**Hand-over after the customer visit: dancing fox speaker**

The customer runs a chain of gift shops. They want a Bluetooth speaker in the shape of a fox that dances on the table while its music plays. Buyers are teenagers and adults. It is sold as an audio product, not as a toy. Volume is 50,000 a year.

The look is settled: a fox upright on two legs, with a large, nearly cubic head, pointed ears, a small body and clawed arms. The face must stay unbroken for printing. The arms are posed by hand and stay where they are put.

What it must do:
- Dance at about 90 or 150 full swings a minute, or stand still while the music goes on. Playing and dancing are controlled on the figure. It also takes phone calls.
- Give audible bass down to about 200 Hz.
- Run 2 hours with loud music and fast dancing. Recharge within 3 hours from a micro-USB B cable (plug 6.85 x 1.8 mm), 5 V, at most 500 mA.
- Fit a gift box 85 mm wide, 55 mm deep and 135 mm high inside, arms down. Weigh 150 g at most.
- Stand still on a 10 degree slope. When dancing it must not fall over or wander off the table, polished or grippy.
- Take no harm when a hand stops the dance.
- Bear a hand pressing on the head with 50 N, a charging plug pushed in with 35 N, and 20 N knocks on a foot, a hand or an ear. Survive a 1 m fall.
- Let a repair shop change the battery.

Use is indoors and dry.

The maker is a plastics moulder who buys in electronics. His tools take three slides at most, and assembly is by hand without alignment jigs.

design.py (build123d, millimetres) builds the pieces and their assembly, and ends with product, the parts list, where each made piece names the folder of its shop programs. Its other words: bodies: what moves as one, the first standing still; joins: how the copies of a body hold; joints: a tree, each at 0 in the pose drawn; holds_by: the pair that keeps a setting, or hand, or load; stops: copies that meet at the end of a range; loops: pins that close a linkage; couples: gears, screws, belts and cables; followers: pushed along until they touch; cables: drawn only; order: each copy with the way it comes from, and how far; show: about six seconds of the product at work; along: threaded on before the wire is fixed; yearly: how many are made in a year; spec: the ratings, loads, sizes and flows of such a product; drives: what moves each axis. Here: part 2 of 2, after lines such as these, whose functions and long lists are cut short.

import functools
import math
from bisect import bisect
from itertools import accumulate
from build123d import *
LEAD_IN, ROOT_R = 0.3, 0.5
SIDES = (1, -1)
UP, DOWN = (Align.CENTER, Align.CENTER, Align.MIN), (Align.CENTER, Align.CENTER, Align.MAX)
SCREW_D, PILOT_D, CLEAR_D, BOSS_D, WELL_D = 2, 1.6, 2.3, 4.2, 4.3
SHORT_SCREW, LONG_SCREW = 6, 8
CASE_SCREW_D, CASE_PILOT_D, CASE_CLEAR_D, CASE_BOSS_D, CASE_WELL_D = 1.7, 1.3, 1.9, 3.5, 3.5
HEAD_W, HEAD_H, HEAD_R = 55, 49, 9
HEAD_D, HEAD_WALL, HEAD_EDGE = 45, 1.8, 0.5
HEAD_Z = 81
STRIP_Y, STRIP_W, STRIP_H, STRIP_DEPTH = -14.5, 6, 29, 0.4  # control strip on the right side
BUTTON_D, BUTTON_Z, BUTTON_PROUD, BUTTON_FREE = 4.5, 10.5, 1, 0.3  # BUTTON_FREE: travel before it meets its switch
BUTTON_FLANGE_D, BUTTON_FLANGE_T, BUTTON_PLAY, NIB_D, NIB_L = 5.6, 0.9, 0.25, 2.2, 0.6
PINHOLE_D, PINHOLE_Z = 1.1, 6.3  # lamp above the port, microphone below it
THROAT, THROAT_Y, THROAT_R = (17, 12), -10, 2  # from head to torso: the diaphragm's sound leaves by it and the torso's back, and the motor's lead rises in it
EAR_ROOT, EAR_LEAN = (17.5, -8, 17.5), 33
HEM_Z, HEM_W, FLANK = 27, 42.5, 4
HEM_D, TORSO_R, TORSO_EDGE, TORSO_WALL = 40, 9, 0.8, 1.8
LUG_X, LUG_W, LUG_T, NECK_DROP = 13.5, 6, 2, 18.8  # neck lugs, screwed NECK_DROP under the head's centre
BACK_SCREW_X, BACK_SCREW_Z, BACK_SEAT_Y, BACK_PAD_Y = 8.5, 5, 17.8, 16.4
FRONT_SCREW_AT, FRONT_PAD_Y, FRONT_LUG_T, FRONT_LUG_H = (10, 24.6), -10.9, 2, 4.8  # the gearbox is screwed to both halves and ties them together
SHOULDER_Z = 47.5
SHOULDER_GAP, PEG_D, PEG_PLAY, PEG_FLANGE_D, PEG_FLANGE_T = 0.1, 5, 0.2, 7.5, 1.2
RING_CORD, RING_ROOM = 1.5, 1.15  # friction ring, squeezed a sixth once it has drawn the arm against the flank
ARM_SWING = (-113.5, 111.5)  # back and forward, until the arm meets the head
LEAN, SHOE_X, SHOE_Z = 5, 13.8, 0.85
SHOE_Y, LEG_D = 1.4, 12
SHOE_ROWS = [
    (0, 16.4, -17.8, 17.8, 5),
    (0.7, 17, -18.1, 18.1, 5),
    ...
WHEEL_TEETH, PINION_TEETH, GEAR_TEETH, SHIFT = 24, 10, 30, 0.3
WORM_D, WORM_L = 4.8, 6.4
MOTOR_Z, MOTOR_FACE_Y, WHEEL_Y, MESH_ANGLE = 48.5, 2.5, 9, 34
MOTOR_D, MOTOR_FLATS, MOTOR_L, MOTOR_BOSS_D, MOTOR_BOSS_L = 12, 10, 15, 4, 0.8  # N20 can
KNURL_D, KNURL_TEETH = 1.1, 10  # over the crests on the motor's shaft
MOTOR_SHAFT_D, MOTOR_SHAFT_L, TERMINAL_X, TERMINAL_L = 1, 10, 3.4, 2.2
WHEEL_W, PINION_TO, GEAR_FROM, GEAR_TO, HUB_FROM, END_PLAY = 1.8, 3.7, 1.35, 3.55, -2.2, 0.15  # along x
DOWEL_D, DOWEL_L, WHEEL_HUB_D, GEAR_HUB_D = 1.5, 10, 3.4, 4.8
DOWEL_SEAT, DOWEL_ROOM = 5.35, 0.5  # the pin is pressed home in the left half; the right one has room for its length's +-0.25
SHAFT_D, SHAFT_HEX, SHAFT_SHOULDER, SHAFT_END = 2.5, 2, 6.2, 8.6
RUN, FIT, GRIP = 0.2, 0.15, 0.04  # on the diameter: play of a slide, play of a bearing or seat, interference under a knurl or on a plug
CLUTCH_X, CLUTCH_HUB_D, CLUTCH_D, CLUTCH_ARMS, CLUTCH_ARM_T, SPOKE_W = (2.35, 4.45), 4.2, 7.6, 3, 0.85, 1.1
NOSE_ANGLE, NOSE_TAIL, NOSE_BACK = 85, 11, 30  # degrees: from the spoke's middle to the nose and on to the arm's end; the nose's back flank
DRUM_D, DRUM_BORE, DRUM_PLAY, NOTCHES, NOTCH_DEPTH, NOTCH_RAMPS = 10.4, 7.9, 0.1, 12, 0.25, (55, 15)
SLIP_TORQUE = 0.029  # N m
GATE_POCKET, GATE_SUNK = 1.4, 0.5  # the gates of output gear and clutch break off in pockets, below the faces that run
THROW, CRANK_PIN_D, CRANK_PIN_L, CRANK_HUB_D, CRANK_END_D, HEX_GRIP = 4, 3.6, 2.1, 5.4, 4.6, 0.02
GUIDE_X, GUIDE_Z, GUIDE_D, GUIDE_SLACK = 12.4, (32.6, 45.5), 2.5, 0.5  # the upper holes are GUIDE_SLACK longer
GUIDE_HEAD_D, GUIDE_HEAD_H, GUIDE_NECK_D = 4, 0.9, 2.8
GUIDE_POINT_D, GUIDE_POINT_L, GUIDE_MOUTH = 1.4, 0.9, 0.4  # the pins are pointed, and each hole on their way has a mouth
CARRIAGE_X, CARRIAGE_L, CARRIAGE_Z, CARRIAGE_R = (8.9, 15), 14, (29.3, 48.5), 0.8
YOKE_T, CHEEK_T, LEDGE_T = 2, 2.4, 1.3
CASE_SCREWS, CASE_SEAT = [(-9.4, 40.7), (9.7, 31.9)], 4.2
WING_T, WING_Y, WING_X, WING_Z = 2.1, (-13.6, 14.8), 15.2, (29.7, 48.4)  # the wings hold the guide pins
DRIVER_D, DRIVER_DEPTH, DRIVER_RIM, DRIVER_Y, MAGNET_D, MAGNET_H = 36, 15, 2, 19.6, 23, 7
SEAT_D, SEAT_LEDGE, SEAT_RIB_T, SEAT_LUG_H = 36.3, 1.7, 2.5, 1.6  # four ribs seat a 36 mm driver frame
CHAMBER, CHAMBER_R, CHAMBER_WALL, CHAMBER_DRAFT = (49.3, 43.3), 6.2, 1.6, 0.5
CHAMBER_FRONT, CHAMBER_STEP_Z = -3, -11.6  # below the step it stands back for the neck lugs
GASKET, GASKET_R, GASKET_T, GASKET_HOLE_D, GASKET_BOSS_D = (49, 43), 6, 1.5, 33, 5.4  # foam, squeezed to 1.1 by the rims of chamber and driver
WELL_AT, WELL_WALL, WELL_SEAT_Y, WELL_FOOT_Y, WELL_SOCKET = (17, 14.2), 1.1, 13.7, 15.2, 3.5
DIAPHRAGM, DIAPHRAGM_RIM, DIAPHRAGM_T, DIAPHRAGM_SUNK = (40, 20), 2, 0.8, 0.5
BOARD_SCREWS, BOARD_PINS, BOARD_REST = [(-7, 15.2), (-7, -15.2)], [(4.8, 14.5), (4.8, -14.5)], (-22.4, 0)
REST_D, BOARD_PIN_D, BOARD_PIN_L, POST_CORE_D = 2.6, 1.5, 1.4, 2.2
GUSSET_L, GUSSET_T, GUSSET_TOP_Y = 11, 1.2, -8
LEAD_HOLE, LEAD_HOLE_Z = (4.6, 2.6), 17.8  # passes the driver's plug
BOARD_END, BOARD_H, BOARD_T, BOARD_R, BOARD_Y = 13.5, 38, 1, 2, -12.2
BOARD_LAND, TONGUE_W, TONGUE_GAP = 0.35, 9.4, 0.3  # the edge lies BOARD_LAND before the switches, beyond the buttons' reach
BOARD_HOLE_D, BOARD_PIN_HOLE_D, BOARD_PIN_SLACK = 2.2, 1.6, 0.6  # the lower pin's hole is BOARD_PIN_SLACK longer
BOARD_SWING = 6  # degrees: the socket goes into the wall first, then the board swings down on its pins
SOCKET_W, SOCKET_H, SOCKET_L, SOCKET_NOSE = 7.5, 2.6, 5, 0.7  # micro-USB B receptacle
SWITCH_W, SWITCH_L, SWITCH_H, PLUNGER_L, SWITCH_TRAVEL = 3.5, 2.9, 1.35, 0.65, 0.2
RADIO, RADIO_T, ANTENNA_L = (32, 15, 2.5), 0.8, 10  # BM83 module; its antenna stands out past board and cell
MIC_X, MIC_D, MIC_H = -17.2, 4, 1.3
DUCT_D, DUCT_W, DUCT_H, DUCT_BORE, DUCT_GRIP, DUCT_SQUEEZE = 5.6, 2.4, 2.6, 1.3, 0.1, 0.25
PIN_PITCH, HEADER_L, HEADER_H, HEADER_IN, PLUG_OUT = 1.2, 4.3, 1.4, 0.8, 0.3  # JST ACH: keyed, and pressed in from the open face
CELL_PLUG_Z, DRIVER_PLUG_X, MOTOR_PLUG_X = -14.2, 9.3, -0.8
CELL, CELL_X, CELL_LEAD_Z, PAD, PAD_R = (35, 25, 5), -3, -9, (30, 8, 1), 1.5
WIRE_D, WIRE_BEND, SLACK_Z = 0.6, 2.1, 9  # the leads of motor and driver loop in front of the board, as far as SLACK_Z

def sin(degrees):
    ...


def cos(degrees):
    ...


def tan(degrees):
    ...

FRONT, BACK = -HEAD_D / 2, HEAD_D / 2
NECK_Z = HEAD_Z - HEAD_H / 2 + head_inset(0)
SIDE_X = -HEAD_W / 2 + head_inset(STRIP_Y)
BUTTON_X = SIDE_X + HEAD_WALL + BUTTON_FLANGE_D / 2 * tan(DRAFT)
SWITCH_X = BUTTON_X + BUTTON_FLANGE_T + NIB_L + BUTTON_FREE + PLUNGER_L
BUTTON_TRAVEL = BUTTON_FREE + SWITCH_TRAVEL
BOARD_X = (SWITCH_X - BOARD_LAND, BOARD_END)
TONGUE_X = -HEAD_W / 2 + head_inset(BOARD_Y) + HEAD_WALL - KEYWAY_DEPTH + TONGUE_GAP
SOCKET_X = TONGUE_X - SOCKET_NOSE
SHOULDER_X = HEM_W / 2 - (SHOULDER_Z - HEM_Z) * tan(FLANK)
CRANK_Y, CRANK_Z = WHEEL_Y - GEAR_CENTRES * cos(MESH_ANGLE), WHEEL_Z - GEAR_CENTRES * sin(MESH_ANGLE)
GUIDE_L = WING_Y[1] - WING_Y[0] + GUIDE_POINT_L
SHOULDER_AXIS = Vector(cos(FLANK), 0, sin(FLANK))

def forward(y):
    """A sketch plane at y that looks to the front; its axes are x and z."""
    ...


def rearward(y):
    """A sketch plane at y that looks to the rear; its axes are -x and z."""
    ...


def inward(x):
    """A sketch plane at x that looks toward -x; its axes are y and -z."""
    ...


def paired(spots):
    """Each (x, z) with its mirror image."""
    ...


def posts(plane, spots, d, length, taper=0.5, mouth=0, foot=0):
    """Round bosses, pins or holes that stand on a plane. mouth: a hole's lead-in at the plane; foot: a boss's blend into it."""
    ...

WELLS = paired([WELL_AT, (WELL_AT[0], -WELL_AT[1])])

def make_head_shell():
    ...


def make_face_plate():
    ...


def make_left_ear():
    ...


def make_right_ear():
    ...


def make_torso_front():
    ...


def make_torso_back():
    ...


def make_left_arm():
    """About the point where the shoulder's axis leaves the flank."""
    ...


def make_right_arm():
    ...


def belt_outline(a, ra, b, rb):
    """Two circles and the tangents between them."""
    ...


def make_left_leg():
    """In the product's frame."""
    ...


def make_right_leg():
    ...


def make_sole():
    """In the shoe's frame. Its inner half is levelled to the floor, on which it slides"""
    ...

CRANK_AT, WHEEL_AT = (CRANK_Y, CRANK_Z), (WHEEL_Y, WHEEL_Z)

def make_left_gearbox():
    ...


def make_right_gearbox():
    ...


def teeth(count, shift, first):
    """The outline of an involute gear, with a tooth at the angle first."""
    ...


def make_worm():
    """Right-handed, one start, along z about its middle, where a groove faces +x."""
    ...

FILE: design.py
def make_compound_gear():
    """Worm wheel and pinion, along z, which is the product's x."""
    with BuildPart() as part:
        extrude(teeth(WHEEL_TEETH, 0, 90), amount=WHEEL_W / 2, both=True)
        extrude(teeth(PINION_TEETH, SHIFT, 180 + MESH_ANGLE), amount=PINION_TO, dir=(0, 0, 1))
        add(posts(Plane.XY.offset(HUB_FROM), [(0, 0)], WHEEL_HUB_D, -HUB_FROM, 0))
        Cylinder((DOWEL_D + FIT) / 2, 4 * PINION_TO, mode=Mode.SUBTRACT)
        chamfer([e for e in part.edges().filter_by(GeomType.CIRCLE) if e.is_closed and e.radius < DOWEL_D], 0.3)
    return part.part


def polar(r, degrees):
    return (r * cos(degrees), r * sin(degrees))


def ramp_angle(rise, ramp):
    """How far round the drum a flank of that slope runs."""
    return math.degrees(rise / tan(ramp) / (DRUM_BORE / 2))


def make_output_gear():
    """It runs loose on the crankshaft. Turning toward +, it drives the clutch's noses by the notches' steep sides."""
    land, floor = DRUM_BORE / 2, CLUTCH_X[0] - DRUM_PLAY
    steep, shallow = (ramp_angle(NOTCH_DEPTH, ramp) for ramp in NOTCH_RAMPS)
    with BuildPart() as part:
        extrude(teeth(GEAR_TEETH, -SHIFT, MESH_ANGLE + 180 / GEAR_TEETH).moved(Pos(0, 0, GEAR_FROM)), amount=GEAR_TO - GEAR_FROM, dir=(0, 0, 1))
        add(posts(Plane.XY.offset(GEAR_TO), [(0, 0)], DRUM_D, CLUTCH_X[1] - GEAR_TO, 1))
        add(posts(-Plane.XY.offset(GEAR_FROM), [(0, 0)], GEAR_HUB_D, GEAR_FROM - HUB_FROM, 1))
        with BuildSketch(Plane.XY.offset(floor)):
            with BuildLine():
                for k in range(NOTCHES):
                    at, then = (NOSE_ANGLE + 360 * n / NOTCHES for n in (k, k + 1))
                    Polyline(polar(land, at - steep), polar(land + NOTCH_DEPTH, at), polar(land, at + shallow))
                    RadiusArc(polar(land, at + shallow), polar(land, then - steep), -land)
            make_face()
        extrude(amount=CLUTCH_X[1] - floor, dir=(0, 0, 1), mode=Mode.SUBTRACT)
        with Locations((0, 0, CLUTCH_X[1])):
            Cone(land - FIT, land + NOTCH_DEPTH + FIT, LEAD_IN, align=DOWN, mode=Mode.SUBTRACT)
        Cylinder((SHAFT_D + DRUM_PLAY) / 2, 4 * PINION_TO, mode=Mode.SUBTRACT)
        chamfer([e for e in part.edges().filter_by(GeomType.CIRCLE) if e.is_closed and e.radius < SHAFT_D * 0.6], LEAD_IN)
        # Pocket for the gate, across the hub's end
        with Locations((0, 0, HUB_FROM)):
            Box(GEAR_HUB_D, GATE_POCKET, GATE_SUNK, align=(Align.MIN, Align.CENTER, Align.MIN), mode=Mode.SUBTRACT)
    return part.part


def clutch_pocket():
    """The pocket for the gate lies in one spoke's outer corner, which the arm hardly loads."""
    with BuildPart() as part:
        with BuildSketch(Plane.XY.offset(CLUTCH_X[1])):
            with Locations((CLUTCH_D / 2 + RUN, SPOKE_W / 2 - FIT)):
                RectangleRounded(GATE_POCKET, GATE_POCKET, LEAD_IN, align=(Align.MAX, Align.MAX))
        extrude(amount=-GATE_SUNK)
    return part.part


def make_clutch():
    """Along z like the output gear. The arms are drawn at rest, their noses just pressing in the notches."""
    outer, inner, nose = CLUTCH_D / 2, CLUTCH_D / 2 - CLUTCH_ARM_T, DRUM_BORE / 2 + NOTCH_DEPTH + GRIP / 2
    front, back, end = NOSE_ANGLE - ramp_angle(nose - outer, NOTCH_RAMPS[0]), NOSE_ANGLE + ramp_angle(nose - outer, NOSE_BACK), NOSE_ANGLE + NOSE_TAIL
    hub, half = CLUTCH_HUB_D / 2, SPOKE_W / 2

    def on_spoke(r, side):
        return (math.sqrt(r * r - half * half), side * half)

    with BuildSketch() as arm:
        with BuildLine():
            Line(on_spoke(hub - FIT, -1), on_spoke(outer, -1))
            RadiusArc(on_spoke(outer, -1), polar(outer, front), -outer)
            Polyline(polar(outer, front), polar(nose, NOSE_ANGLE), polar(outer, back), polar(inner, end))
            RadiusArc(polar(inner, end), on_spoke(inner, 1), inner)
            Polyline(on_spoke(inner, 1), on_spoke(hub - FIT, 1), on_spoke(hub - FIT, -1))
        make_face()
        fillet(arm.vertices().sort_by_distance(on_spoke(inner, 1))[0], CLUTCH_ARM_T / 2)
    with BuildPart() as part:
        with BuildSketch(Plane.XY.offset(CLUTCH_X[0])):
            Circle(hub)
            with PolarLocations(0, CLUTCH_ARMS):
                add(arm.sketch)
            Circle((SHAFT_D - GRIP) / 2, mode=Mode.SUBTRACT)
        extrude(amount=CLUTCH_X[1] - CLUTCH_X[0])
        chamfer([e for e in part.edges().filter_by(GeomType.CIRCLE) if e.is_closed and e.radius < SHAFT_D * 0.6], RUN)
        add(clutch_pocket(), mode=Mode.SUBTRACT)
    return part.part


def make_crankshaft():
    """The hexagon ends clock and drive the cranks."""
    # The knurl under the clutch is rolled on and stands proud of the shaft; it is drawn plain
    with BuildPart() as part:
        with BuildSketch():
            RegularPolygon(SHAFT_HEX / 2, 6, major_radius=False)
        extrude(amount=SHAFT_END, both=True)
        with BuildPart(mode=Mode.INTERSECT) as bar:
            Cylinder(SHAFT_D / 2, 2 * SHAFT_END)
            chamfer(bar.edges().filter_by(GeomType.CIRCLE), LEAD_IN)
        Cylinder(SHAFT_D / 2, 2 * SHAFT_SHOULDER)
    return part.part


def make_crank():
    """About the shaft, from the shoulder outward, thrown toward +x. The leg's carriage keeps it on."""
    web = SHAFT_END - SHAFT_SHOULDER
    with BuildPart() as part:
        extrude(belt_outline((0, 0), CRANK_HUB_D / 2, (THROW, 0), CRANK_END_D / 2), amount=web, dir=(0, 0, 1), taper=0.5)
        add(posts(Plane.XY.offset(web), [(THROW, 0)], CRANK_PIN_D, CRANK_PIN_L, 0))
        chamfer(part.edges().sort_by(Axis.Z)[-1], LEAD_IN)
        with BuildSketch():
            RegularPolygon((SHAFT_HEX - HEX_GRIP) / 2, 6, major_radius=False, rotation=30)
        extrude(amount=web, mode=Mode.SUBTRACT)
        Cone(SHAFT_HEX / 2 + 0.2, SHAFT_HEX / 2 - 0.1, LEAD_IN, align=(Align.CENTER, Align.CENTER, Align.MIN), mode=Mode.SUBTRACT)
        # Cored out under the pin
        add(posts(Plane.XY, [(THROW, 0)], CRANK_PIN_D / 2 - RUN, web + CRANK_PIN_L / 3, 1), mode=Mode.SUBTRACT)
    return part.part


def guide_profile():
    """The guide pin's (r, z), from its tip to its head, which bears on z = 0."""
    shank, neck, head, knee = GUIDE_D / 2, GUIDE_NECK_D / 2, GUIDE_HEAD_D / 2, LEAD_IN - WING_T
    return [(0, -GUIDE_L), (GUIDE_POINT_D / 2, -GUIDE_L), (shank, GUIDE_POINT_L - GUIDE_L), (shank, -WING_T), (neck, knee), (neck, 0),
            (head, 0), (head, GUIDE_HEAD_H - LEAD_IN), (head - LEAD_IN, GUIDE_HEAD_H), (0, GUIDE_HEAD_H)]


def make_guide_pin():
    # The knurl on the neck is rolled on and stands proud of it; it is drawn plain
    with BuildPart() as part:
        with BuildSketch(Plane.XZ):
            Polygon(*guide_profile(), align=None)
        revolve(axis=Axis.Z)
    return part.part


# ---------------------------------------------------------------- sound chamber and controls, all of it

DIAPHRAGM_Y = CHAMBER_FRONT + DIAPHRAGM_SUNK
NECK_SCREWS = paired([(LUG_X, -NECK_DROP)])


def level_y(z):
    """The chamber's front at that height."""
    return CHAMBER_FRONT if z > CHAMBER_STEP_Z else LUG_T


def chamber_body(inset):
    """The stepped cup as a solid, drawn in by inset. Its outside is widest at the neck lugs; its inside widens to the rim."""
    front, step, ledge = CHAMBER_FRONT + inset, CHAMBER_STEP_Z + inset, LUG_T + inset
    with BuildPart() as part:
        for plane, length, taper in ((forward(LUG_T), LUG_T - front, CHAMBER_DRAFT), (rearward(LUG_T), DRIVER_Y - LUG_T, -CHAMBER_DRAFT if inset else CHAMBER_DRAFT)):
            for depth in (0, length):
                less = inset + depth * tan(taper)
                with BuildSketch(plane.offset(depth)):
                    RectangleRounded(CHAMBER[0] - 2 * less, CHAMBER[1] - 2 * less, CHAMBER_R - less)
            loft()
        with BuildSketch(Plane.YZ):
            Polygon((front, step + (ledge - front) * tan(1)), (front, -HEAD_H), (ledge, -HEAD_H), (ledge, step), align=None)
        extrude(amount=HEAD_W, both=True, mode=Mode.SUBTRACT)
    return part.part


def seat_ribs():
    """A rib from each well carries the driver's rim and centres it."""
    inner, outer, turn = SEAT_D / 2 - SEAT_LEDGE, math.hypot(*WELL_AT) - WELL_D / 2 - LEAD_IN, math.degrees(math.atan2(WELL_AT[1], WELL_AT[0]))
    ledge = DRIVER_Y - DRIVER_RIM
    with BuildPart() as part:
        with BuildSketch(rearward(CHAMBER_FRONT)):
            with Locations(*[Rot(0, 0, angle) * Pos((inner + outer) / 2, 0) for angle in (turn, 180 - turn, 180 + turn, -turn)]):
                Rectangle(outer - inner, SEAT_RIB_T)
        extrude(amount=ledge + SEAT_LUG_H - CHAMBER_FRONT, taper=CHAMBER_DRAFT)
        add(posts(forward(ledge + SEAT_LUG_H), [(0, 0)], SEAT_D, SEAT_LUG_H, mouth=2 * LEAD_IN), mode=Mode.SUBTRACT)
    return part.part


def make_sound_chamber():
    """A cup that the screws draw, with the driver, onto the gasket; the diaphragm closes its front. It carries the board and is screwed to the neck."""
    foot = WELL_FOOT_Y + WELL_SOCKET
    with BuildPart() as part:
        # Wells, ribs and the bosses for the neck screws, each boss webbed to its well
        add(posts(rearward(CHAMBER_FRONT), WELLS, WELL_D + RUN + 2 * WELL_WALL, foot - CHAMBER_FRONT, CHAMBER_DRAFT))
        add(seat_ribs())
        add(posts(rearward(LUG_T), NECK_SCREWS, BOSS_D, SHORT_SCREW + WELL_WALL, CHAMBER_DRAFT))
        for side in SIDES:
            with BuildSketch(rearward(LUG_T)):
                SlotCenterPoint((side * (LUG_X + WELL_AT[0]) / 2, -(NECK_DROP + WELL_AT[1]) / 2), (side * LUG_X, -NECK_DROP), BOSS_D / 2)
            extrude(amount=SHORT_SCREW, taper=CHAMBER_DRAFT)
        add(chamber_body(0), mode=Mode.INTERSECT)
        add(chamber_body(0) - chamber_body(CHAMBER_WALL))
        # Each well's foot has a socket, which centres it on the shell's boss and backs the rib at the driver's rim
        add(posts(rearward(CHAMBER_FRONT), WELLS, WELL_D + RUN, WELL_SEAT_Y - CHAMBER_FRONT, CHAMBER_DRAFT), mode=Mode.SUBTRACT)
        add(posts(rearward(WELL_SEAT_Y), WELLS, CLEAR_D, WELL_FOOT_Y - WELL_SEAT_Y, 0), mode=Mode.SUBTRACT)
        add(posts(forward(foot), WELLS, BOSS_D + RUN / 2, WELL_SOCKET, mouth=LEAD_IN), mode=Mode.SUBTRACT)
        add(posts(rearward(LUG_T), NECK_SCREWS, PILOT_D, SHORT_SCREW, mouth=LEAD_IN), mode=Mode.SUBTRACT)
        # The diaphragm's seat and opening, and the hole for the driver's lead
        with BuildSketch(rearward(CHAMBER_FRONT)):
            SlotOverall(*(size + 2 * FIT for size in DIAPHRAGM))
        extrude(amount=DIAPHRAGM_SUNK, mode=Mode.SUBTRACT)
        with BuildSketch(rearward(CHAMBER_FRONT)):
            SlotOverall(*(size - 2 * DIAPHRAGM_RIM for size in DIAPHRAGM))
            with Locations((0, LEAD_HOLE_Z)):
                SlotOverall(*LEAD_HOLE)
        extrude(amount=CHAMBER_WALL, mode=Mode.SUBTRACT)
        # Gussets against the push of the charging plug
        for spots, post_d in ((BOARD_SCREWS, BOSS_D), (BOARD_PINS, REST_D)):
            for x, z in spots:
                for y, length, thick in ((level_y(z), GUSSET_L, GUSSET_T), (GUSSET_TOP_Y, post_d + 1, GUSSET_T - RUN)):
                    with BuildSketch(forward(y)):
                        with Locations((x, z)):
                            Rectangle(length, thick)
                loft()
        # Posts under the board, cored from inside
        for x, z in BOARD_SCREWS:
            root = level_y(z)
            add(posts(forward(root), [(x, z)], BOSS_D + 0.1, root - BOARD_Y, 0.6, foot=ROOT_R))
            add(posts(rearward(BOARD_Y), [(-x, z)], PILOT_D, SHORT_SCREW, mouth=LEAD_IN), mode=Mode.SUBTRACT)
            add(posts(forward(root + CHAMBER_WALL), [(x, z)], POST_CORE_D, root - BOARD_Y - SHORT_SCREW), mode=Mode.SUBTRACT)
        # Rests, two of them with pins that locate the board
        for x, z in (BOARD_REST, *BOARD_PINS):
            add(posts(forward(level_y(z)), [(x, z)], REST_D, level_y(z) - BOARD_Y, 0.6, foot=ROOT_R))
        add(posts(forward(BOARD_Y), BOARD_PINS, BOARD_PIN_D, BOARD_PIN_L, 0))
        chamfer(part.edges().group_by(Axis.Y)[0], LEAD_IN)
    return part.part


def make_gasket():
    """It seals the chamber, and parts the driver's front from the room in the head."""
    with BuildPart() as part:
        with BuildSketch():
            RectangleRounded(*GASKET, GASKET_R)
            Circle(GASKET_HOLE_D / 2, mode=Mode.SUBTRACT)
            with Locations(*WELLS):
                Circle(GASKET_BOSS_D / 2, mode=Mode.SUBTRACT)
        extrude(amount=GASKET_T)
    return part.part


DUCT_L = MIC_X - SIDE_X - HEAD_WALL + DUCT_SQUEEZE


def make_microphone_duct():
    """A rubber cap on the microphone. Its nose, along -x, is pressed on the wall round the pinhole."""
    with BuildPart() as part:
        with BuildSketch():
            Circle(DUCT_D / 2)
            Rectangle(DUCT_L, DUCT_W, align=(Align.MAX, Align.CENTER))
        extrude(amount=DUCT_H)
        add(posts(Plane.XY, [(0, 0)], MIC_D - DUCT_GRIP, (DUCT_H + DUCT_BORE) / 2 + FIT / 3, 0, mouth=RUN), mode=Mode.SUBTRACT)
        add(posts(inward(0), [(0, -DUCT_H / 2)], DUCT_BORE, DUCT_L, 0), mode=Mode.SUBTRACT)
    return part.part


def make_button():
    """Its flange bears on z = 0, and the cap points to +z."""
    with BuildPart() as part:
        add(posts(Plane.XY, [(0, 0)], BUTTON_D, BUTTON_X - SIDE_X + BUTTON_PROUD, 0))
        fillet(part.edges().sort_by(Axis.Z)[-1], 0.6)
        add(posts(-Plane.XY, [(0, 0)], BUTTON_FLANGE_D, BUTTON_FLANGE_T, 0))
        add(posts(-Plane.XY, [(0, 0)], NIB_D, BUTTON_FLANGE_T + NIB_L, 0))
        chamfer(part.edges().sort_by(Axis.Z)[0], LEAD_IN)
    return part.part


def make_main_board():
    """The bare board; x and y are the head's x and z."""
    with BuildPart() as part:
        with BuildSketch() as outline:
            with Locations((sum(BOARD_X) / 2, 0)):
                RectangleRounded(BOARD_X[1] - BOARD_X[0], BOARD_H, BOARD_R)
            with Locations((BOARD_X[0], 0)):
                Rectangle(2 * (BOARD_X[0] - TONGUE_X), TONGUE_W)
            fillet([v for v in outline.vertices() if abs(v.X - BOARD_X[0]) < 0.01 and abs(v.Y) < TONGUE_W], 0.8)
            with Locations(*BOARD_SCREWS):
                Circle(BOARD_HOLE_D / 2, mode=Mode.SUBTRACT)
            with Locations(BOARD_PINS[0]):
                Circle(BOARD_PIN_HOLE_D / 2, mode=Mode.SUBTRACT)
            with Locations(BOARD_PINS[1]):
                SlotCenterToCenter(BOARD_PIN_SLACK, BOARD_PIN_HOLE_D, rotation=90, mode=Mode.SUBTRACT)
        extrude(amount=BOARD_T)
    return part.part


def make_cell_pad():
    with BuildPart() as part:
        with BuildSketch():
            RectangleRounded(PAD[0], PAD[1], PAD_R)
        extrude(amount=PAD[2])
    return part.part


# ---------------------------------------------------------------- bought parts, all of them

DRIVER_TAB = (13.8, 1.2, -4.2)


def make_driver():
    """Surround, cone and dust cap on a pressed basket with windows. Its rim's front is z = 0, and the magnet lies below."""
    r, magnet, neck = DRIVER_D / 2, MAGNET_D / 2, MAGNET_H - DRIVER_DEPTH
    with BuildPart() as part:
        with BuildSketch(Plane.XZ):
            Polygon((r - 1.5, 0), (r, 0), (r, -DRIVER_RIM), (r - 2.2, -DRIVER_RIM), (r - 2.6, -3.2), (magnet + 0.5, -5.8), (magnet - 1, neck), (magnet, neck),
                    (magnet, 1 - DRIVER_DEPTH), (magnet - 1, -DRIVER_DEPTH), (0, -DRIVER_DEPTH), (0, neck), (magnet - 1.7, neck), (magnet, -5.4), (r - 3.1, -2.8),
                    (r - 2.7, -1.4), (r - 1.5, -1.4), align=None)
        revolve(axis=Axis.Z)
        with BuildSketch(Plane.XY.offset(-3)):
            with PolarLocations(magnet + 2.3, 4, start_angle=45):
                SlotOverall(9, 2.2, rotation=90)
        extrude(amount=-4, mode=Mode.SUBTRACT)
        with BuildSketch(Plane.XZ):
            with BuildLine():
                ThreePointArc((r - 1.4, -1.2), (r - 3.1, -0.1), (r - 4.7, -1))
                Line((r - 4.7, -1), (6.5, -3.4))
                TangentArc((0, -1.2), (6.5, -3.4), tangent=(1, 0))
                Polyline((0, -1.2), (0, -1.7), (3.4, -2.3), (6, -3.7), (6, neck), (6.5, neck), (6.5, -4), (r - 4.4, -1.5), (r - 3.1, -0.7), (r - 1.9, -1.5), (r - 1.4, -1.2))
            make_face()
        revolve(axis=Axis.Z)
        x, y, z = DRIVER_TAB
        with Locations((x, y, z), (x, -y, z)):
            Box(3, 1.6, 0.6)
    return part.part


def make_lead_seal():
    """Hot-melt glue that fills the chamber's hole round the driver's leads, and holds them."""
    with BuildPart() as part:
        with BuildSketch():
            SlotOverall(*LEAD_HOLE)
        extrude(amount=-CHAMBER_WALL)
        with BuildSketch():
            SlotOverall(*(size + 1 for size in LEAD_HOLE))
        extrude(amount=1)
        fillet(part.edges().group_by(Axis.Z)[-1], 0.8)
        with Locations(*paired([(PIN_PITCH / 2, 0)])):
            Cylinder((WIRE_D + GRIP) / 2, 4 * CHAMBER_WALL, mode=Mode.SUBTRACT)
    return part.part


def make_diaphragm():
    """Rubber with a thin steel weight; its rim lies on z = 0, and its roll points down, into the chamber."""
    length, width = DIAPHRAGM
    with BuildPart() as part:
        with BuildSketch():
            SlotOverall(length - 2 * DIAPHRAGM_RIM - 0.6, width - 2 * DIAPHRAGM_RIM - 0.6)
            SlotOverall(length - 10, width - 10, mode=Mode.SUBTRACT)
        extrude(amount=-1.4)
        fillet(part.edges().group_by(Axis.Z)[0], 1.2)
        with BuildSketch():
            SlotOverall(length, width)
        extrude(amount=DIAPHRAGM_T)
        with BuildSketch():
            SlotOverall(length - 11, width - 11)
        extrude(amount=-0.4)
    return part.part


def make_cell():
    with BuildPart() as part:
        Box(*CELL, align=UP)
        fillet(part.edges().filter_by(Axis.X), 1.2)
        with Locations(*[(CELL[0] / 2, CELL_LEAD_Z + k * PIN_PITCH, CELL[2] / 2) for k in (-1, 0, 1)]):
            Box(1, 0.9, 0.9)
    return part.part


def make_motor():
    """Its front face is z = 0."""
    with BuildPart() as part:
        with BuildSketch():
            Circle(MOTOR_D / 2)
            Rectangle(MOTOR_D, MOTOR_FLATS, mode=Mode.INTERSECT)
        extrude(amount=-MOTOR_L)
        with Locations((0, 0, -MOTOR_L / 2)):
            Cylinder(MOTOR_BOSS_D / 2, MOTOR_L + 2 * MOTOR_BOSS_L)
            Cylinder((MOTOR_SHAFT_D + GRIP) / 2, MOTOR_L + 2 * MOTOR_BOSS_L, mode=Mode.SUBTRACT)
        with Locations(*[(side * TERMINAL_X, 0, -MOTOR_L) for side in SIDES]):
            Box(0.3, 1.5, TERMINAL_L, align=DOWN)
    return part.part


def make_motor_shaft():
    with BuildPart() as part:
        with Locations((0, 0, MOTOR_SHAFT_L)):
            Cylinder(MOTOR_SHAFT_D / 2, MOTOR_SHAFT_L + MOTOR_L, align=DOWN)
        # Straight knurl, which bites into the worm
        with BuildSketch(Plane.XY.offset(WHEEL_Y - MOTOR_FACE_Y)):
            with PolarLocations(KNURL_D / 2 - 0.1, KNURL_TEETH):
                RegularPolygon(0.1, 4)
        extrude(amount=WORM_L / 2 - LEAD_IN, both=True)
    return part.part


def make_capacitor():
    with BuildPart() as part:
        Cylinder(0.9, 3.4)
        fillet(part.edges().filter_by(GeomType.CIRCLE), 0.6)
        Cylinder(0.2, 2 * TERMINAL_X - 0.3)
    return part.part


def make_socket():
    """Micro-USB B; its mouth is x = 0 and faces -x."""
    with BuildPart() as part:
        with BuildSketch(Plane.YZ):
            RectangleRounded(SOCKET_W, SOCKET_H, 0.6, align=(Align.CENTER, Align.MIN))
        extrude(amount=SOCKET_L)
        with BuildSketch(Plane.YZ):
            Polygon((-2.7, 0.4), (2.7, 0.4), (3.45, 1.15), (3.45, 2.25), (-3.45, 2.25), (-3.45, 1.15), align=None)
        extrude(amount=3.5, mode=Mode.SUBTRACT)
        with Locations((2.2, 0, 1.6)):
            Box(2.7, 5, 0.6)
    return part.part


def make_switch():
    """Side-acting; its front is x = 0 and faces -x."""
    with BuildPart() as part:
        Box(SWITCH_L, SWITCH_W, SWITCH_H, align=(Align.MIN, Align.CENTER, Align.MIN))
        with Locations((0, 0, SWITCH_H / 2)):
            Box(2 * (1 + SWITCH_TRAVEL), 1.76, 0.86, mode=Mode.SUBTRACT)
    return part.part


def make_plunger():
    with BuildPart() as part:
        with Locations((-PLUNGER_L, 0, SWITCH_H / 2)):
            Box(PLUNGER_L + 1, 1.7, 0.8, align=(Align.MIN, Align.CENTER, Align.CENTER))
    return part.part


def make_microphone():
    with BuildPart() as part:
        Cylinder(MIC_D / 2, MIC_H, align=UP)
        with Locations((0, 0, MIC_H)):
            Cylinder(0.4, 0.3, align=DOWN, mode=Mode.SUBTRACT)
    return part.part


def make_radio():
    """A shield can on a small board; its antenna lies beyond x = 0."""
    length, width, height = RADIO
    with BuildPart() as part:
        with Locations((ANTENNA_L, 0, 0)):
            Box(length, width, RADIO_T, align=(Align.MAX, Align.CENTER, Align.MIN))
        with Locations((-1, 0, 0)):
            Box(length - ANTENNA_L - 2, width - 2, height, align=(Align.MAX, Align.CENTER, Align.MIN))
    return part.part


def make_plug(poles, less=0):
    """Its header's mouth is x = 0, and the wires leave toward +x; the neck keys it."""
    width, floor = (poles - 1) * PIN_PITCH + 1.8 - less, 0.3
    with BuildPart() as part:
        with Locations((-0.7, 0, floor)):
            Box(HEADER_L - 1.3 - less, width, HEADER_H - floor, align=(Align.MAX, Align.CENTER, Align.MIN))
        with Locations((PLUG_OUT, 0, floor)):
            Box(PLUG_OUT + 1, width - 0.8, HEADER_H - floor, align=(Align.MAX, Align.CENTER, Align.MIN))
    return part.part


def make_header(poles):
    with BuildPart() as part:
        Box(HEADER_L, (poles - 1) * PIN_PITCH + 3, HEADER_H, align=(Align.MAX, Align.CENTER, Align.MIN))
        add(make_plug(poles, GRIP), mode=Mode.SUBTRACT)
    return part.part


def make_screw(d, length):
    """Thread-forming, with a pan head and a cross recess."""
    head, high = 0.95 * d, 0.83 * d
    with BuildPart() as part:
        with BuildSketch(Plane.XZ):
            Polygon((0, -length), (0.1 * d, -length), (d / 2, 0.8 * d - length), (d / 2, 0), (head, 0), (head, 0.5 * d), (0.65 * d, high), (0, high), align=None)
        revolve(axis=Axis.Z)
        with Locations((0, 0, high)):
            Box(1.05 * d, 0.22 * d, d, mode=Mode.SUBTRACT)
            Box(0.22 * d, 1.05 * d, d, mode=Mode.SUBTRACT)
    return part.part


def make_dowel():
    with BuildPart() as part:
        Cylinder(DOWEL_D / 2, DOWEL_L, align=UP)
        chamfer(part.edges().filter_by(GeomType.CIRCLE), DOWEL_D / 10)
    return part.part


def make_friction_ring():
    with BuildPart() as part:
        Torus((PEG_D + RING_CORD) / 2, RING_CORD / 2)
    return part.part


# ---------------------------------------------------------------- assembly


def across(x, y, z, side=1):
    """A place whose z runs along the product's x, and whose x runs along y; side -1 turns both round."""
    return Plane((x, y, z), x_dir=(0, side, 0), z_dir=(side, 0, 0)).location


def shoulder(side):
    return Vector(side * SHOULDER_X, 0, SHOULDER_Z)


def shoulder_axis(side):
    return Vector(side * SHOULDER_AXIS.X, 0, SHOULDER_AXIS.Z)


BOARD_TOP = BOARD_Y - BOARD_T
CELL_Y = BOARD_Y + PAD[2]
TERMINAL_Y = MOTOR_FACE_Y - MOTOR_L - TERMINAL_L + 0.2
HEADER_X, HEADER_Z = BOARD_END - HEADER_IN, BOARD_H / 2 - HEADER_IN
BUTTONS = {"play": BUTTON_Z, "dance": -BUTTON_Z}

if __name__ == "__main__":
    head, hem, case = Pos(0, 0, HEAD_Z), Pos(0, 0, HEM_Z), Pos(0, CRANK_Y, CRANK_Z)
    on_board = head * forward(BOARD_TOP).location
    motor = Pos(0, 0, MOTOR_Z) * rearward(MOTOR_FACE_Y).location
    motor_plug = on_board * Pos(MOTOR_PLUG_X, -HEADER_Z) * Rot(0, 0, -90)
    driver_plug = on_board * Pos(DRIVER_PLUG_X, HEADER_Z) * Rot(0, 0, 90)
    cell_plug, microphone = on_board * Pos(HEADER_X, CELL_PLUG_Z), on_board * Pos(MIC_X, -PINHOLE_Z)
    sole, crank, guide_pin, button, cell_pad = make_sole(), make_crank(), make_guide_pin(), make_button(), make_cell_pad()
    ring, switch, plunger, header, plug = make_friction_ring(), make_switch(), make_plunger(), make_header(2), make_plug(2)
    screw, neck_screw, case_screw = make_screw(SCREW_D, SHORT_SCREW), make_screw(SCREW_D, LONG_SCREW), make_screw(CASE_SCREW_D, LONG_SCREW)
    assembly = Compound(children=[
        hem * make_torso_back(),  # Torso back-1
        hem * make_torso_front(),  # Torso front-1
        head * make_head_shell(),  # Head shell-1
        head * make_face_plate(),  # Face plate-1
        head * make_left_ear(),  # Left ear-1
        head * make_right_ear(),  # Right ear-1
        Pos(shoulder(1)) * make_left_arm(),  # Left arm-1
        Pos(shoulder(-1)) * make_right_arm(),  # Right arm-1
        *[Plane(shoulder(s) - shoulder_axis(s) * (TORSO_WALL + RING_ROOM / 2), z_dir=shoulder_axis(s)).location * ring for s in SIDES],  # Friction ring
        make_left_leg(),  # Left leg-1

        make_right_leg(),  # Right leg-1
        *[Pos(s * SHOE_X, SHOE_Y, SHOE_Z) * Rot(0, -s * LEAN, 0) * Rot(0, 0, 90 - 90 * s) * sole for s in SIDES],  # Sole
        case * make_left_gearbox(),  # Left gearbox-1
        case * make_right_gearbox(),  # Right gearbox-1
        motor * make_motor(),  # Motor-1
        motor * make_motor_shaft(),  # Motor shaft-1
        across(0, TERMINAL_Y, MOTOR_Z) * make_capacitor(),  # Motor capacitor-1
        Plane((0, WHEEL_Y, MOTOR_Z), x_dir=(0, 0, -1), z_dir=(0, 1, 0)).location * make_worm(),  # Worm-1
        across(0, *WHEEL_AT) * make_compound_gear(),  # Compound gear-1
        across(DOWEL_SEAT - DOWEL_L, *WHEEL_AT) * make_dowel(),  # Gear pin-1
        across(0, *CRANK_AT) * make_output_gear(),  # Output gear-1
        across(0, *CRANK_AT) * make_clutch(),  # Clutch-1
        across(0, *CRANK_AT) * make_crankshaft(),  # Crankshaft-1
        *[across(s * SHAFT_SHOULDER, *CRANK_AT, s) * Rot(0, 0, s * 90) * crank for s in SIDES],  # Crank
        *[forward(WING_Y[0]).location * Pos(s * GUIDE_X, z) * guide_pin for s in SIDES for z in GUIDE_Z],  # Guide pin
        *[across(-CASE_SEAT, y, z, -1) * case_screw for y, z in CASE_SCREWS],  # Gearbox screw
        *[hem * rearward(FRONT_PAD_Y + FRONT_LUG_T).location * Pos(*spot) * screw for spot in paired([FRONT_SCREW_AT])],  # Drive screw
        *[hem * rearward(BACK_SEAT_Y).location * Pos(s * BACK_SCREW_X, BACK_SCREW_Z) * screw for s in SIDES],  # Torso screw
        *[head * forward(-LUG_T).location * Pos(*spot) * neck_screw for spot in NECK_SCREWS],  # Neck screw
        head * make_sound_chamber(),  # Sound chamber-1
        *[head * forward(WELL_SEAT_Y).location * Pos(*spot) * screw for spot in WELLS],  # Chamber screw
        head * forward(BACK - HEAD_WALL).location * make_gasket(),  # Gasket-1
        head * Plane((0, DRIVER_Y, 0), x_dir=(0, 0, 1), z_dir=(0, 1, 0)).location * make_driver(),  # Driver-1
        head * forward(CHAMBER_FRONT).location * Pos(0, LEAD_HOLE_Z) * make_lead_seal(),  # Lead seal-1
        head * forward(DIAPHRAGM_Y).location * make_diaphragm(),  # Passive diaphragm-1
        head * forward(BOARD_Y).location * make_main_board(),  # Main board-1
        *[on_board * Pos(*spot) * screw for spot in BOARD_SCREWS],  # Board screw
        on_board * Pos(SOCKET_X, 0) * make_socket(),  # Charging socket-1
        *[on_board * Pos(SWITCH_X, z) * switch for z in BUTTONS.values()],  # Switch
        *[on_board * Pos(SWITCH_X, z) * plunger for z in BUTTONS.values()],  # Switch plunger
        *[head * across(BUTTON_X, STRIP_Y, z, -1) * button for z in BUTTONS.values()],  # Button
        on_board * Pos(BOARD_END, 0) * make_radio(),  # Radio module-1
        microphone * make_microphone(),  # Microphone-1
        microphone * make_microphone_duct(),  # Microphone duct-1
        motor_plug * header,  # Motor header-1
        motor_plug * plug,  # Motor plug-1
        driver_plug * header,  # Driver header-1
        driver_plug * plug,  # Driver plug-1
        cell_plug * make_header(3),  # Cell header-1
        cell_plug * make_plug(3),  # Cell plug-1
        *[head * forward(CELL_Y).location * Pos(CELL_X, s * CELL[1] / 4) * cell_pad for s in SIDES],  # Cell pad
        head * forward(CELL_Y + CELL[2]).location * Pos(CELL_X, 0) * make_cell(),  # Cell-1
    ])


def made(name, material, finish):
    return {name: {"folder": name.lower().replace(" ", "_"), "material": material, "finish": finish}}


def bought(name, what, finish, material, grams):
    return {name: {"bought": what, "finish": finish, "material": material, "grams": grams}}


def put(copies, way=None, travel=30, **more):
    return {"put": copies.split(", "), **({"from": list(way), "travel": travel} if way else {}), **more}


def lead(colours, *points):
    """Wires side by side. Each point, about the head's centre: place, direction, and the way across the wires in pitches."""
    middle = (len(colours) - 1) / 2
    return [{"d": WIRE_D, "finish": f"{colour} plastic", "through": [["torso", list(Vector(at) + Z * HEAD_Z + side * (middle - k) * PIN_PITCH), list(way)] for at, way, side in points]}
            for k, colour in enumerate(colours)]


def slack(start, end, level):
    """A spare loop in front of the board, from x = start to the plug at x = end on its upper (level 1) or lower (-1) edge."""
    edge, out, y = level * BOARD_H / 2, Z * level, PLUG_Y - 2 * WIRE_BEND
    return [((start, y, edge - level), -out, X), ((start, y, level * SLACK_Z), -out, X), (((start + end) / 2, y, level * (SLACK_Z - (end - start) / 2)), X, out),
            ((end, y, level * SLACK_Z), out, -X), ((end, y, edge), out, -X), ((end, y + WIRE_BEND, edge + level * WIRE_BEND), Y, -X),
            ((end, PLUG_Y, edge), -out, -X), ((end, PLUG_Y, level * (HEADER_Z + PLUG_OUT)), -out, -X)]


ORANGE, BLACK = "#fa6232 plastic", "#262626 plastic"
MOTOR_NAME = "N20 brushed DC motor 3.7 V 0.7 W, with knurled shaft, 10800 rpm at 0.5 mN m, stall 0.8 A"
SWITCH_NAME = "side-acting tact switch EVQP7A, 2.2 N, 12 V 50 mA"
X, Y, Z = Vector(1, 0, 0), Vector(0, 1, 0), Vector(0, 0, 1)
PLUG_Y, TAB_Y, CELL_LEAD_Y = BOARD_TOP - HEADER_H / 2, DRIVER_Y + DRIVER_TAB[2], CELL_Y + CELL[2] / 2
MOTOR_LEAD_X, CELL_LEAD_X, OVER_BOARD_Z = 2 - THROAT[0] / 2, CELL_X + CELL[0] / 2 + 0.5, BOARD_H / 2 + 1.2

product = {
    "name": "Dancing fox Bluetooth speaker",
    "yearly": 50000,
    "pieces": {
        **made("Head shell", "ABS", ORANGE),
        **made("Face plate", "ABS", ORANGE),
        **made("Left ear", "ABS", ORANGE),
        **made("Right ear", "ABS", ORANGE),
        **made("Button", "ABS", ORANGE),
        **made("Torso front", "ABS", ORANGE),
        **made("Torso back", "ABS", ORANGE),
        **made("Left arm", "ABS", BLACK),
        **made("Right arm", "ABS", BLACK),
        **made("Left leg", "ABS", BLACK),
        **made("Right leg", "ABS", BLACK),
        **made("Sole", "ABS", BLACK),
        **made("Sound chamber", "ABS", BLACK),
        **made("Left gearbox", "acetal (POM)", "dark grey plastic"),
        **made("Right gearbox", "acetal (POM)", "dark grey plastic"),
        **made("Worm", "acetal (POM)", "white plastic"),
        **made("Compound gear", "PA6", "#e8e0c8 plastic"),
        **made("Output gear", "acetal (POM)", "white plastic"),
        **made("Clutch", "acetal (POM)", "dark grey plastic"),
        **made("Crank", "acetal (POM)", "white plastic"),
        **made("Crankshaft", "cold-heading steel C10C", "nickel"),
        **made("Guide pin", "cold-heading steel C10C", "nickel"),
        **made("Main board", "FR4", "green plastic"),
        **made("Cell pad", "foam", "black foam"),
        **made("Gasket", "foam", "black foam"),
        **made("Microphone duct", "silicone", "black rubber"),
        **bought("Motor", MOTOR_NAME, "zinc steel", "steel", 5.5),
        **bought("Motor shaft", MOTOR_NAME, "steel", "steel", 0.15),
        **bought("Motor capacitor", "axial ceramic capacitor 100 nF 50 V", "#d9a441 plastic", "ceramic", 0.04),
        **bought("Driver", "loudspeaker 36 mm 4 ohm 3 W", "blackened steel", "steel", 27),
        **bought("Lead seal", "hot-melt glue (EVA)", "white rubber", "TPE", 0.02),  # TPE stands for EVA
        **bought("Passive diaphragm", "passive radiator 40 x 20, rubber with steel weight, 1.3 g moving", "black rubber", "rubber", 2.2),
        **bought("Cell", "lithium polymer pouch cell 502535, 3.7 V 400 mAh, with protection circuit and 10k NTC thermistor", "aluminium", "aluminium", 9),
        **bought("Radio module", "Bluetooth audio module Microchip BM83, 3.2 to 4.2 V", "nickel", "FR4", 1.7),
        **bought("Charging socket", "micro-USB B receptacle 105017, 5 V 1.8 A", "nickel", "stainless steel", 0.3),
        **bought("Switch", SWITCH_NAME, "nickel", "stainless steel", 0.04),
        **bought("Switch plunger", SWITCH_NAME, "black plastic", "PA6", 0.01),
        **bought("Microphone", "electret microphone CMC-4013-SMT, 2 V", "aluminium", "aluminium", 0.1),
        **bought("Motor header", "JST ACH header BM02B-ACHSS, 2 poles, 2 A", "#efe6cf plastic", "PA6", 0.04),
        **bought("Driver header", "JST ACH header BM02B-ACHSS, 2 poles, 2 A", "#efe6cf plastic", "PA6", 0.04),
        **bought("Cell header", "JST ACH header BM03B-ACHSS, 3 poles, 2 A", "#efe6cf plastic", "PA6", 0.05),
        **bought("Motor plug", "JST ACH plug ACHR-02V-S, 2 poles, AWG 28, 2 A", "white plastic", "PA6", 0.03),
        **bought("Driver plug", "JST ACH plug ACHR-02V-S, 2 poles, AWG 28, 2 A", "white plastic", "PA6", 0.03),
        **bought("Cell plug", "JST ACH plug ACHR-03V-S, 3 poles, AWG 28, 2 A", "white plastic", "PA6", 0.04),
        "Gear pin": {"bought": f"ISO2338 {DOWEL_D}x{DOWEL_L}"},
        "Friction ring": {"bought": f"ORING {PEG_D}x{RING_CORD}"},
        "Gearbox screw": {"bought": f"TAPPING {CASE_SCREW_D}x{LONG_SCREW}"},
        "Neck screw": {"bought": f"TAPPING {SCREW_D}x{LONG_SCREW}"},
        **{name: {"bought": f"TAPPING {SCREW_D}x{SHORT_SCREW}"} for name in ("Drive screw", "Torso screw", "Chamber screw", "Board screw")},
    },
    "bodies": {
        "torso": ["Torso back-1"],
        "rotor": ["Motor shaft-1", "Worm-1"],
        "compound gear": ["Compound gear-1"],
        # Below the slip torque the clutch's noses key the output gear, and they turn as one
        "crank": ["Crankshaft-1", "Clutch-1", "Output gear-1", "Crank-1", "Crank-2"],
        "left leg": ["Left leg-1", "Sole-1"],
        "right leg": ["Right leg-1", "Sole-2"],
        "left arm": ["Left arm-1", "Friction ring-1"],
        "right arm": ["Right arm-1", "Friction ring-2"],
        **{f"{name} button": [f"Button-{k}"] for k, name in enumerate(BUTTONS, 1)},
        **{f"{name} plunger": [f"Switch plunger-{k}"] for k, name in enumerate(BUTTONS, 1)},
    },
    "joins": [
        ["Face plate-1", "Head shell-1", "snap"],
        ["Left ear-1", "Head shell-1", "glue"],
        ["Right ear-1", "Head shell-1", "glue"],
        ["Sole-1", "Left leg-1", "glue"],
        ["Sole-2", "Right leg-1", "glue"],
        ["Driver-1", "Sound chamber-1", "glue"],
        ["Lead seal-1", "Sound chamber-1", "glue"],
        ["Passive diaphragm-1", "Sound chamber-1", "glue"],
        ["Microphone duct-1", "Microphone-1", "press"],
        # Gasket and pads are self-adhesive foam; the pads peel off when the cell is changed
        ["Gasket-1", "Head shell-1", "glue"],
        *[[f"Cell pad-{k}", other, "glue"] for k in (1, 2) for other in ("Cell-1", "Main board-1")],
        ["Worm-1", "Motor shaft-1", "press"],
        ["Gear pin-1", "Left gearbox-1", "press"],
        ["Clutch-1", "Crankshaft-1", "press"],
        *[[f"Guide pin-{k}", f"{name} gearbox-1", "press"] for k, name in enumerate(("Left", "Left", "Right", "Right"), 1)],
        # The hexagons carry the torque and the carriages keep the cranks on; their light press only stops rattle
        ["Crank-1", "Crankshaft-1", "press"],
        ["Crank-2", "Crankshaft-1", "press"],
        ["Motor capacitor-1", "Motor-1", "solder"],
        *[[part, "Main board-1", "solder"] for part in ("Radio module-1", "Charging socket-1", "Switch-1", "Switch-2", "Microphone-1", "Motor header-1", "Driver header-1", "Cell header-1")],
        # The plugs are held by their contacts' friction and a small bump, and pull out by hand
        *[[f"{name} plug-1", f"{name} header-1", "press"] for name in ("Motor", "Driver", "Cell")],
    ],
    "joints": [
        {"name": "crank", "type": "hinge", "on": "torso", "moves": "crank", "at": [0, *CRANK_AT], "axis": X},
        {"name": "compound gear", "type": "hinge", "on": "torso", "moves": "compound gear", "at": [0, *WHEEL_AT], "axis": X},
        {"name": "rotor", "type": "hinge", "on": "torso", "moves": "rotor", "at": [0, MOTOR_FACE_Y, MOTOR_Z], "axis": Y},
        *[{"name": f"{name} hip", "type": "slide", "on": "torso", "moves": f"{name} leg", "at": [s * GUIDE_X, 0, GUIDE_Z[0]], "axis": Y}
          for name, s in zip(("left", "right"), SIDES)],
        *[{"name": f"{name} shoulder", "type": "hinge", "on": "torso", "moves": f"{name} arm", "at": shoulder(s), "axis": shoulder_axis(s) * -s,
           "range": ARM_SWING, "holds_by": [f"Friction ring-{k}", "Torso front-1"]} for k, name, s in zip((1, 2), ("left", "right"), SIDES)],
        *[{"name": f"{name} {part}", "type": "slide", "on": "torso", "moves": f"{name} {part}", "at": [x, y, HEAD_Z + z], "axis": X, "range": [0, travel]}
          for name, z in BUTTONS.items() for part, x, y, travel in (("button", BUTTON_X, STRIP_Y, BUTTON_TRAVEL), ("plunger", SWITCH_X, BOARD_TOP - SWITCH_H / 2, SWITCH_TRAVEL))],
    ],
    "stops": [
        *[{"joint": f"{name.lower()} shoulder", "at": at, "between": [f"{name} arm-1", "Head shell-1"]} for name in ("Left", "Right") for at in ARM_SWING],
        # A button goes in until its switch bottoms
        *[{"joint": f"{name} button", "at": at, "between": [f"Button-{k}", other]} for k, name in enumerate(BUTTONS, 1) for at, other in ((0, "Head shell-1"), (BUTTON_TRAVEL, f"Switch plunger-{k}"))],
    ],
    "loops": [{"type": "slot", "between": [f"{name} leg", "crank"], "at": [s * (CARRIAGE_X[0] + YOKE_T / 2), CRANK_Y, CRANK_Z + s * THROW], "axis": X, "along": Z} for name, s in zip(("left", "right"), SIDES)],
    "couples": [
        {"follows": "compound gear", "drive": "crank", "ratio": -GEAR_TEETH / PINION_TEETH, "between": ["Compound gear-1", "Output gear-1"]},
        {"follows": "rotor", "drive": "compound gear", "ratio": WHEEL_TEETH, "between": ["Worm-1", "Compound gear-1"]},
    ],
    # Each switch's dome pushes its plunger back, and the button with it as far as its free travel
    "followers": [{"joint": f"{name} plunger", "between": [f"Switch plunger-{k}", f"Button-{k}"], "toward": -1} for k, name in enumerate(BUTTONS, 1)],
    # 0.5 mN m running and 1.5 at stall, through 72:1 at 40%, give 14 and 43 mN m; the clutch slips before the stall. Sliding the feet takes about 6 mN m.
    # U1 sets its duty by the motor's back EMF, for 90 or 150 turns a minute; much faster, the figure could fall on a grippy table
    "drives": [{"joint": "crank", "by": ["Motor-1", "Motor shaft-1"], "rated": 0.014, "peak": SLIP_TORQUE, "speed": 900}],
    # Rails: VBUS, 5 V 0.5 A from the socket J1, feeds the charger U3 (0.2 A). VBAT, 3.7 V, comes from the cell by three wires to BT1 (plus, minus, thermistor; 2 A a contact).
    # VBAT gives 0.18 A on average (radio 0.02, loud music 0.05, fast dance 0.11), which lasts 2.2 h, and 1.4 A on the crests of the music while the clutch slips, buffered by 130 uF.
    # Motor: 0.13 A dancing, 0.2 A rated, 0.5 A at the clutch's slip, from VBAT through the transistor Q1, by two wires from J4; the dance button stops it.
    # Its red wire joins the terminal marked plus to J4's pin 2, the plus: the worm turns clockwise, seen from its end, and the output gear drives by its notches' steep sides.
    # U1 ramps it up, reads its back EMF in the pauses of the PWM, and at either speed switches it off 0.3 s after the feet are held; the resettable fuse F1 backs that up.
    # Driver: 0.9 A peak from the amplifier U2, by two wires from J3. Microphone and both switches sit on the board, on inputs of the radio module U1.
    "cables": [
        *lead(("black", "red"), ((0, TERMINAL_Y - 0.1, MOTOR_Z + 0.75 - HEAD_Z), Z, X * 2 * TERMINAL_X / PIN_PITCH),
              ((MOTOR_LEAD_X, TERMINAL_Y, NECK_Z + 1 - HEAD_Z), Z, X), *slack(MOTOR_LEAD_X, MOTOR_PLUG_X, -1)),
        *lead(("red", "black"), ((0, TAB_Y, DRIVER_TAB[0] + 1.5), Z, X), ((0, TAB_Y - 2.5, LEAD_HOLE_Z), -Y, X), ((0, CHAMBER_FRONT - 1, LEAD_HOLE_Z), -Y, X),
              ((0, CELL_Y, OVER_BOARD_Z), -Y, X), ((0, PLUG_Y - WIRE_BEND, OVER_BOARD_Z), -Y, X), *slack(0, DRIVER_PLUG_X, 1)),
        *lead(("white", "black", "red"), ((CELL_LEAD_X, CELL_LEAD_Y, CELL_LEAD_Z), X, Z),
              ((CELL_LEAD_X + 4, (CELL_LEAD_Y + PLUG_Y) / 2, (CELL_LEAD_Z + CELL_PLUG_Z) / 2), -Y - Z, Z),
              ((CELL_LEAD_X, PLUG_Y, CELL_PLUG_Z), -X, Z), ((HEADER_X + PLUG_OUT, PLUG_Y, CELL_PLUG_Z), -X, Z)),
    ],
    "order": [
        put("Torso front-1"),
        {"group": "drive", "steps": [
            put("Left gearbox-1"),
            put("Gear pin-1", -X),
            {"group": "crank", "steps": [put("Crankshaft-1"), put("Clutch-1", X), put("Output gear-1", -X)]},
            put("@crank", -X),
            put("Compound gear-1", -X),
            {"group": "motor", "steps": [put("Motor-1, Motor shaft-1"), put("Worm-1", Y), put("Motor capacitor-1", -Y)]},
            put("@motor", -X),
            put("Right gearbox-1", -X),
            put("Gearbox screw-1, Gearbox screw-2", -X),
            put("Crank-1", X),
            put("Crank-2", -X),
            {"group": "left leg", "steps": [put("Left leg-1"), put("Sole-1", (sin(LEAN), 0, -cos(LEAN)))]},
            put("@left leg", X),
            put("Guide pin-1, Guide pin-2", -Y, 35),
            {"group": "right leg", "steps": [put("Right leg-1"), put("Sole-2", (-sin(LEAN), 0, -cos(LEAN)))]},
            put("@right leg", -X),
            put("Guide pin-3, Guide pin-4", -Y, 35),
        ]},
        put("@drive", Y, 45),
        put("Drive screw-1, Drive screw-2", Y, 40),
        {"group": "left arm", "steps": [put("Left arm-1"), put("Friction ring-1", in_place="opened")]},
        put("@left arm", Y),
        {"group": "right arm", "steps": [put("Right arm-1"), put("Friction ring-2", in_place="opened")]},
        put("@right arm", Y),
        put("Torso back-1", Y, 40),
        put("Torso screw-1, Torso screw-2", Y),
        {"group": "head", "steps": [
            put("Head shell-1"),
            put("Left ear-1, Right ear-1", Z),
            put("Gasket-1", -Y, 50),
            {"group": "chamber", "steps": [put("Sound chamber-1"), put("Driver-1", Y), put("Lead seal-1", in_place="poured"), put("Passive diaphragm-1", -Y)]},
            put("@chamber", -Y, 50),
            put("Chamber screw-1, Chamber screw-2, Chamber screw-3, Chamber screw-4", -Y, 50),
        ]},
        # The motor's lead stands up through the throat as the head comes down; it and the driver's then lie out over the face's rim until the board is in
        put("@head", Z),
        put("Neck screw-1, Neck screw-2", -Y),
        put("Button-1, Button-2", path=[[5, 0, 0], [0, -20, 0]]),
        {"group": "board", "steps": [
            put("Main board-1"),
            put("Radio module-1, Charging socket-1, Microphone-1, Motor header-1, Driver header-1, Cell header-1", -Y, 10),
            put("Switch-1, Switch plunger-1", -Y, 10),
            put("Switch-2, Switch plunger-2", -Y, 10),
            put("Microphone duct-1", -Y, 10),
            put("Cell pad-1, Cell pad-2", Y, 10),
            put("Cell-1", Y, 10),
        ]},
        put("@board", turn={"at": [TONGUE_X, STRIP_Y, HEAD_Z], "axis": -Z, "angle": BOARD_SWING}, path=[[1.2, 0, 0], [0, -30, 0]]),
        put("Board screw-1, Board screw-2", -Y),
        put("Motor plug-1, Driver plug-1", -Y),
        put("Cell plug-1", -Y),
        put("Face plate-1", -Y),
    ],
    "show": [
        {"move": {"left shoulder": 85, "right shoulder": 45, "play button": BUTTON_TRAVEL}, "seconds": 0.7},
        {"move": {"play button": 0, "dance button": BUTTON_TRAVEL}, "seconds": 0.2},
        {"move": {"dance button": 0, "crank": 1080}, "seconds": 2, "steady": True},
        {"move": {"left shoulder": -35, "right shoulder": 85, "dance button": BUTTON_TRAVEL}, "seconds": 0.7},
        {"move": {"dance button": 0, "crank": 2880}, "seconds": 2, "steady": True},
        {"move": {"left shoulder": 0, "right shoulder": 0}, "seconds": 0.6},
    ],
    "spec": {"size": [76, HEAD_D, 121], "grams": 130, "volts": 3.7, "run_hours": 2,
             # A hand pressing on the head, the charging plug going in, and knocks on a foot, a hand and an ear
             "loads": [{"on": "Head shell-1", "newtons": 50, "way": -Z, "at": [0, 0, HEAD_Z + HEAD_H / 2]},
                       {"on": "Charging socket-1", "newtons": 35, "way": X},
                       {"on": "Left leg-1", "newtons": 20, "way": -X, "at": [SHOE_X + SHOE_ROWS[2][1] / 2, 0, 4]},
                       {"on": "Left arm-1", "newtons": 20, "way": -X, "at": [38, 0, 30]},
                       {"on": "Left ear-1", "newtons": 20, "way": Y, "at": [30, EAR_ROOT[1], 118]}]},
}
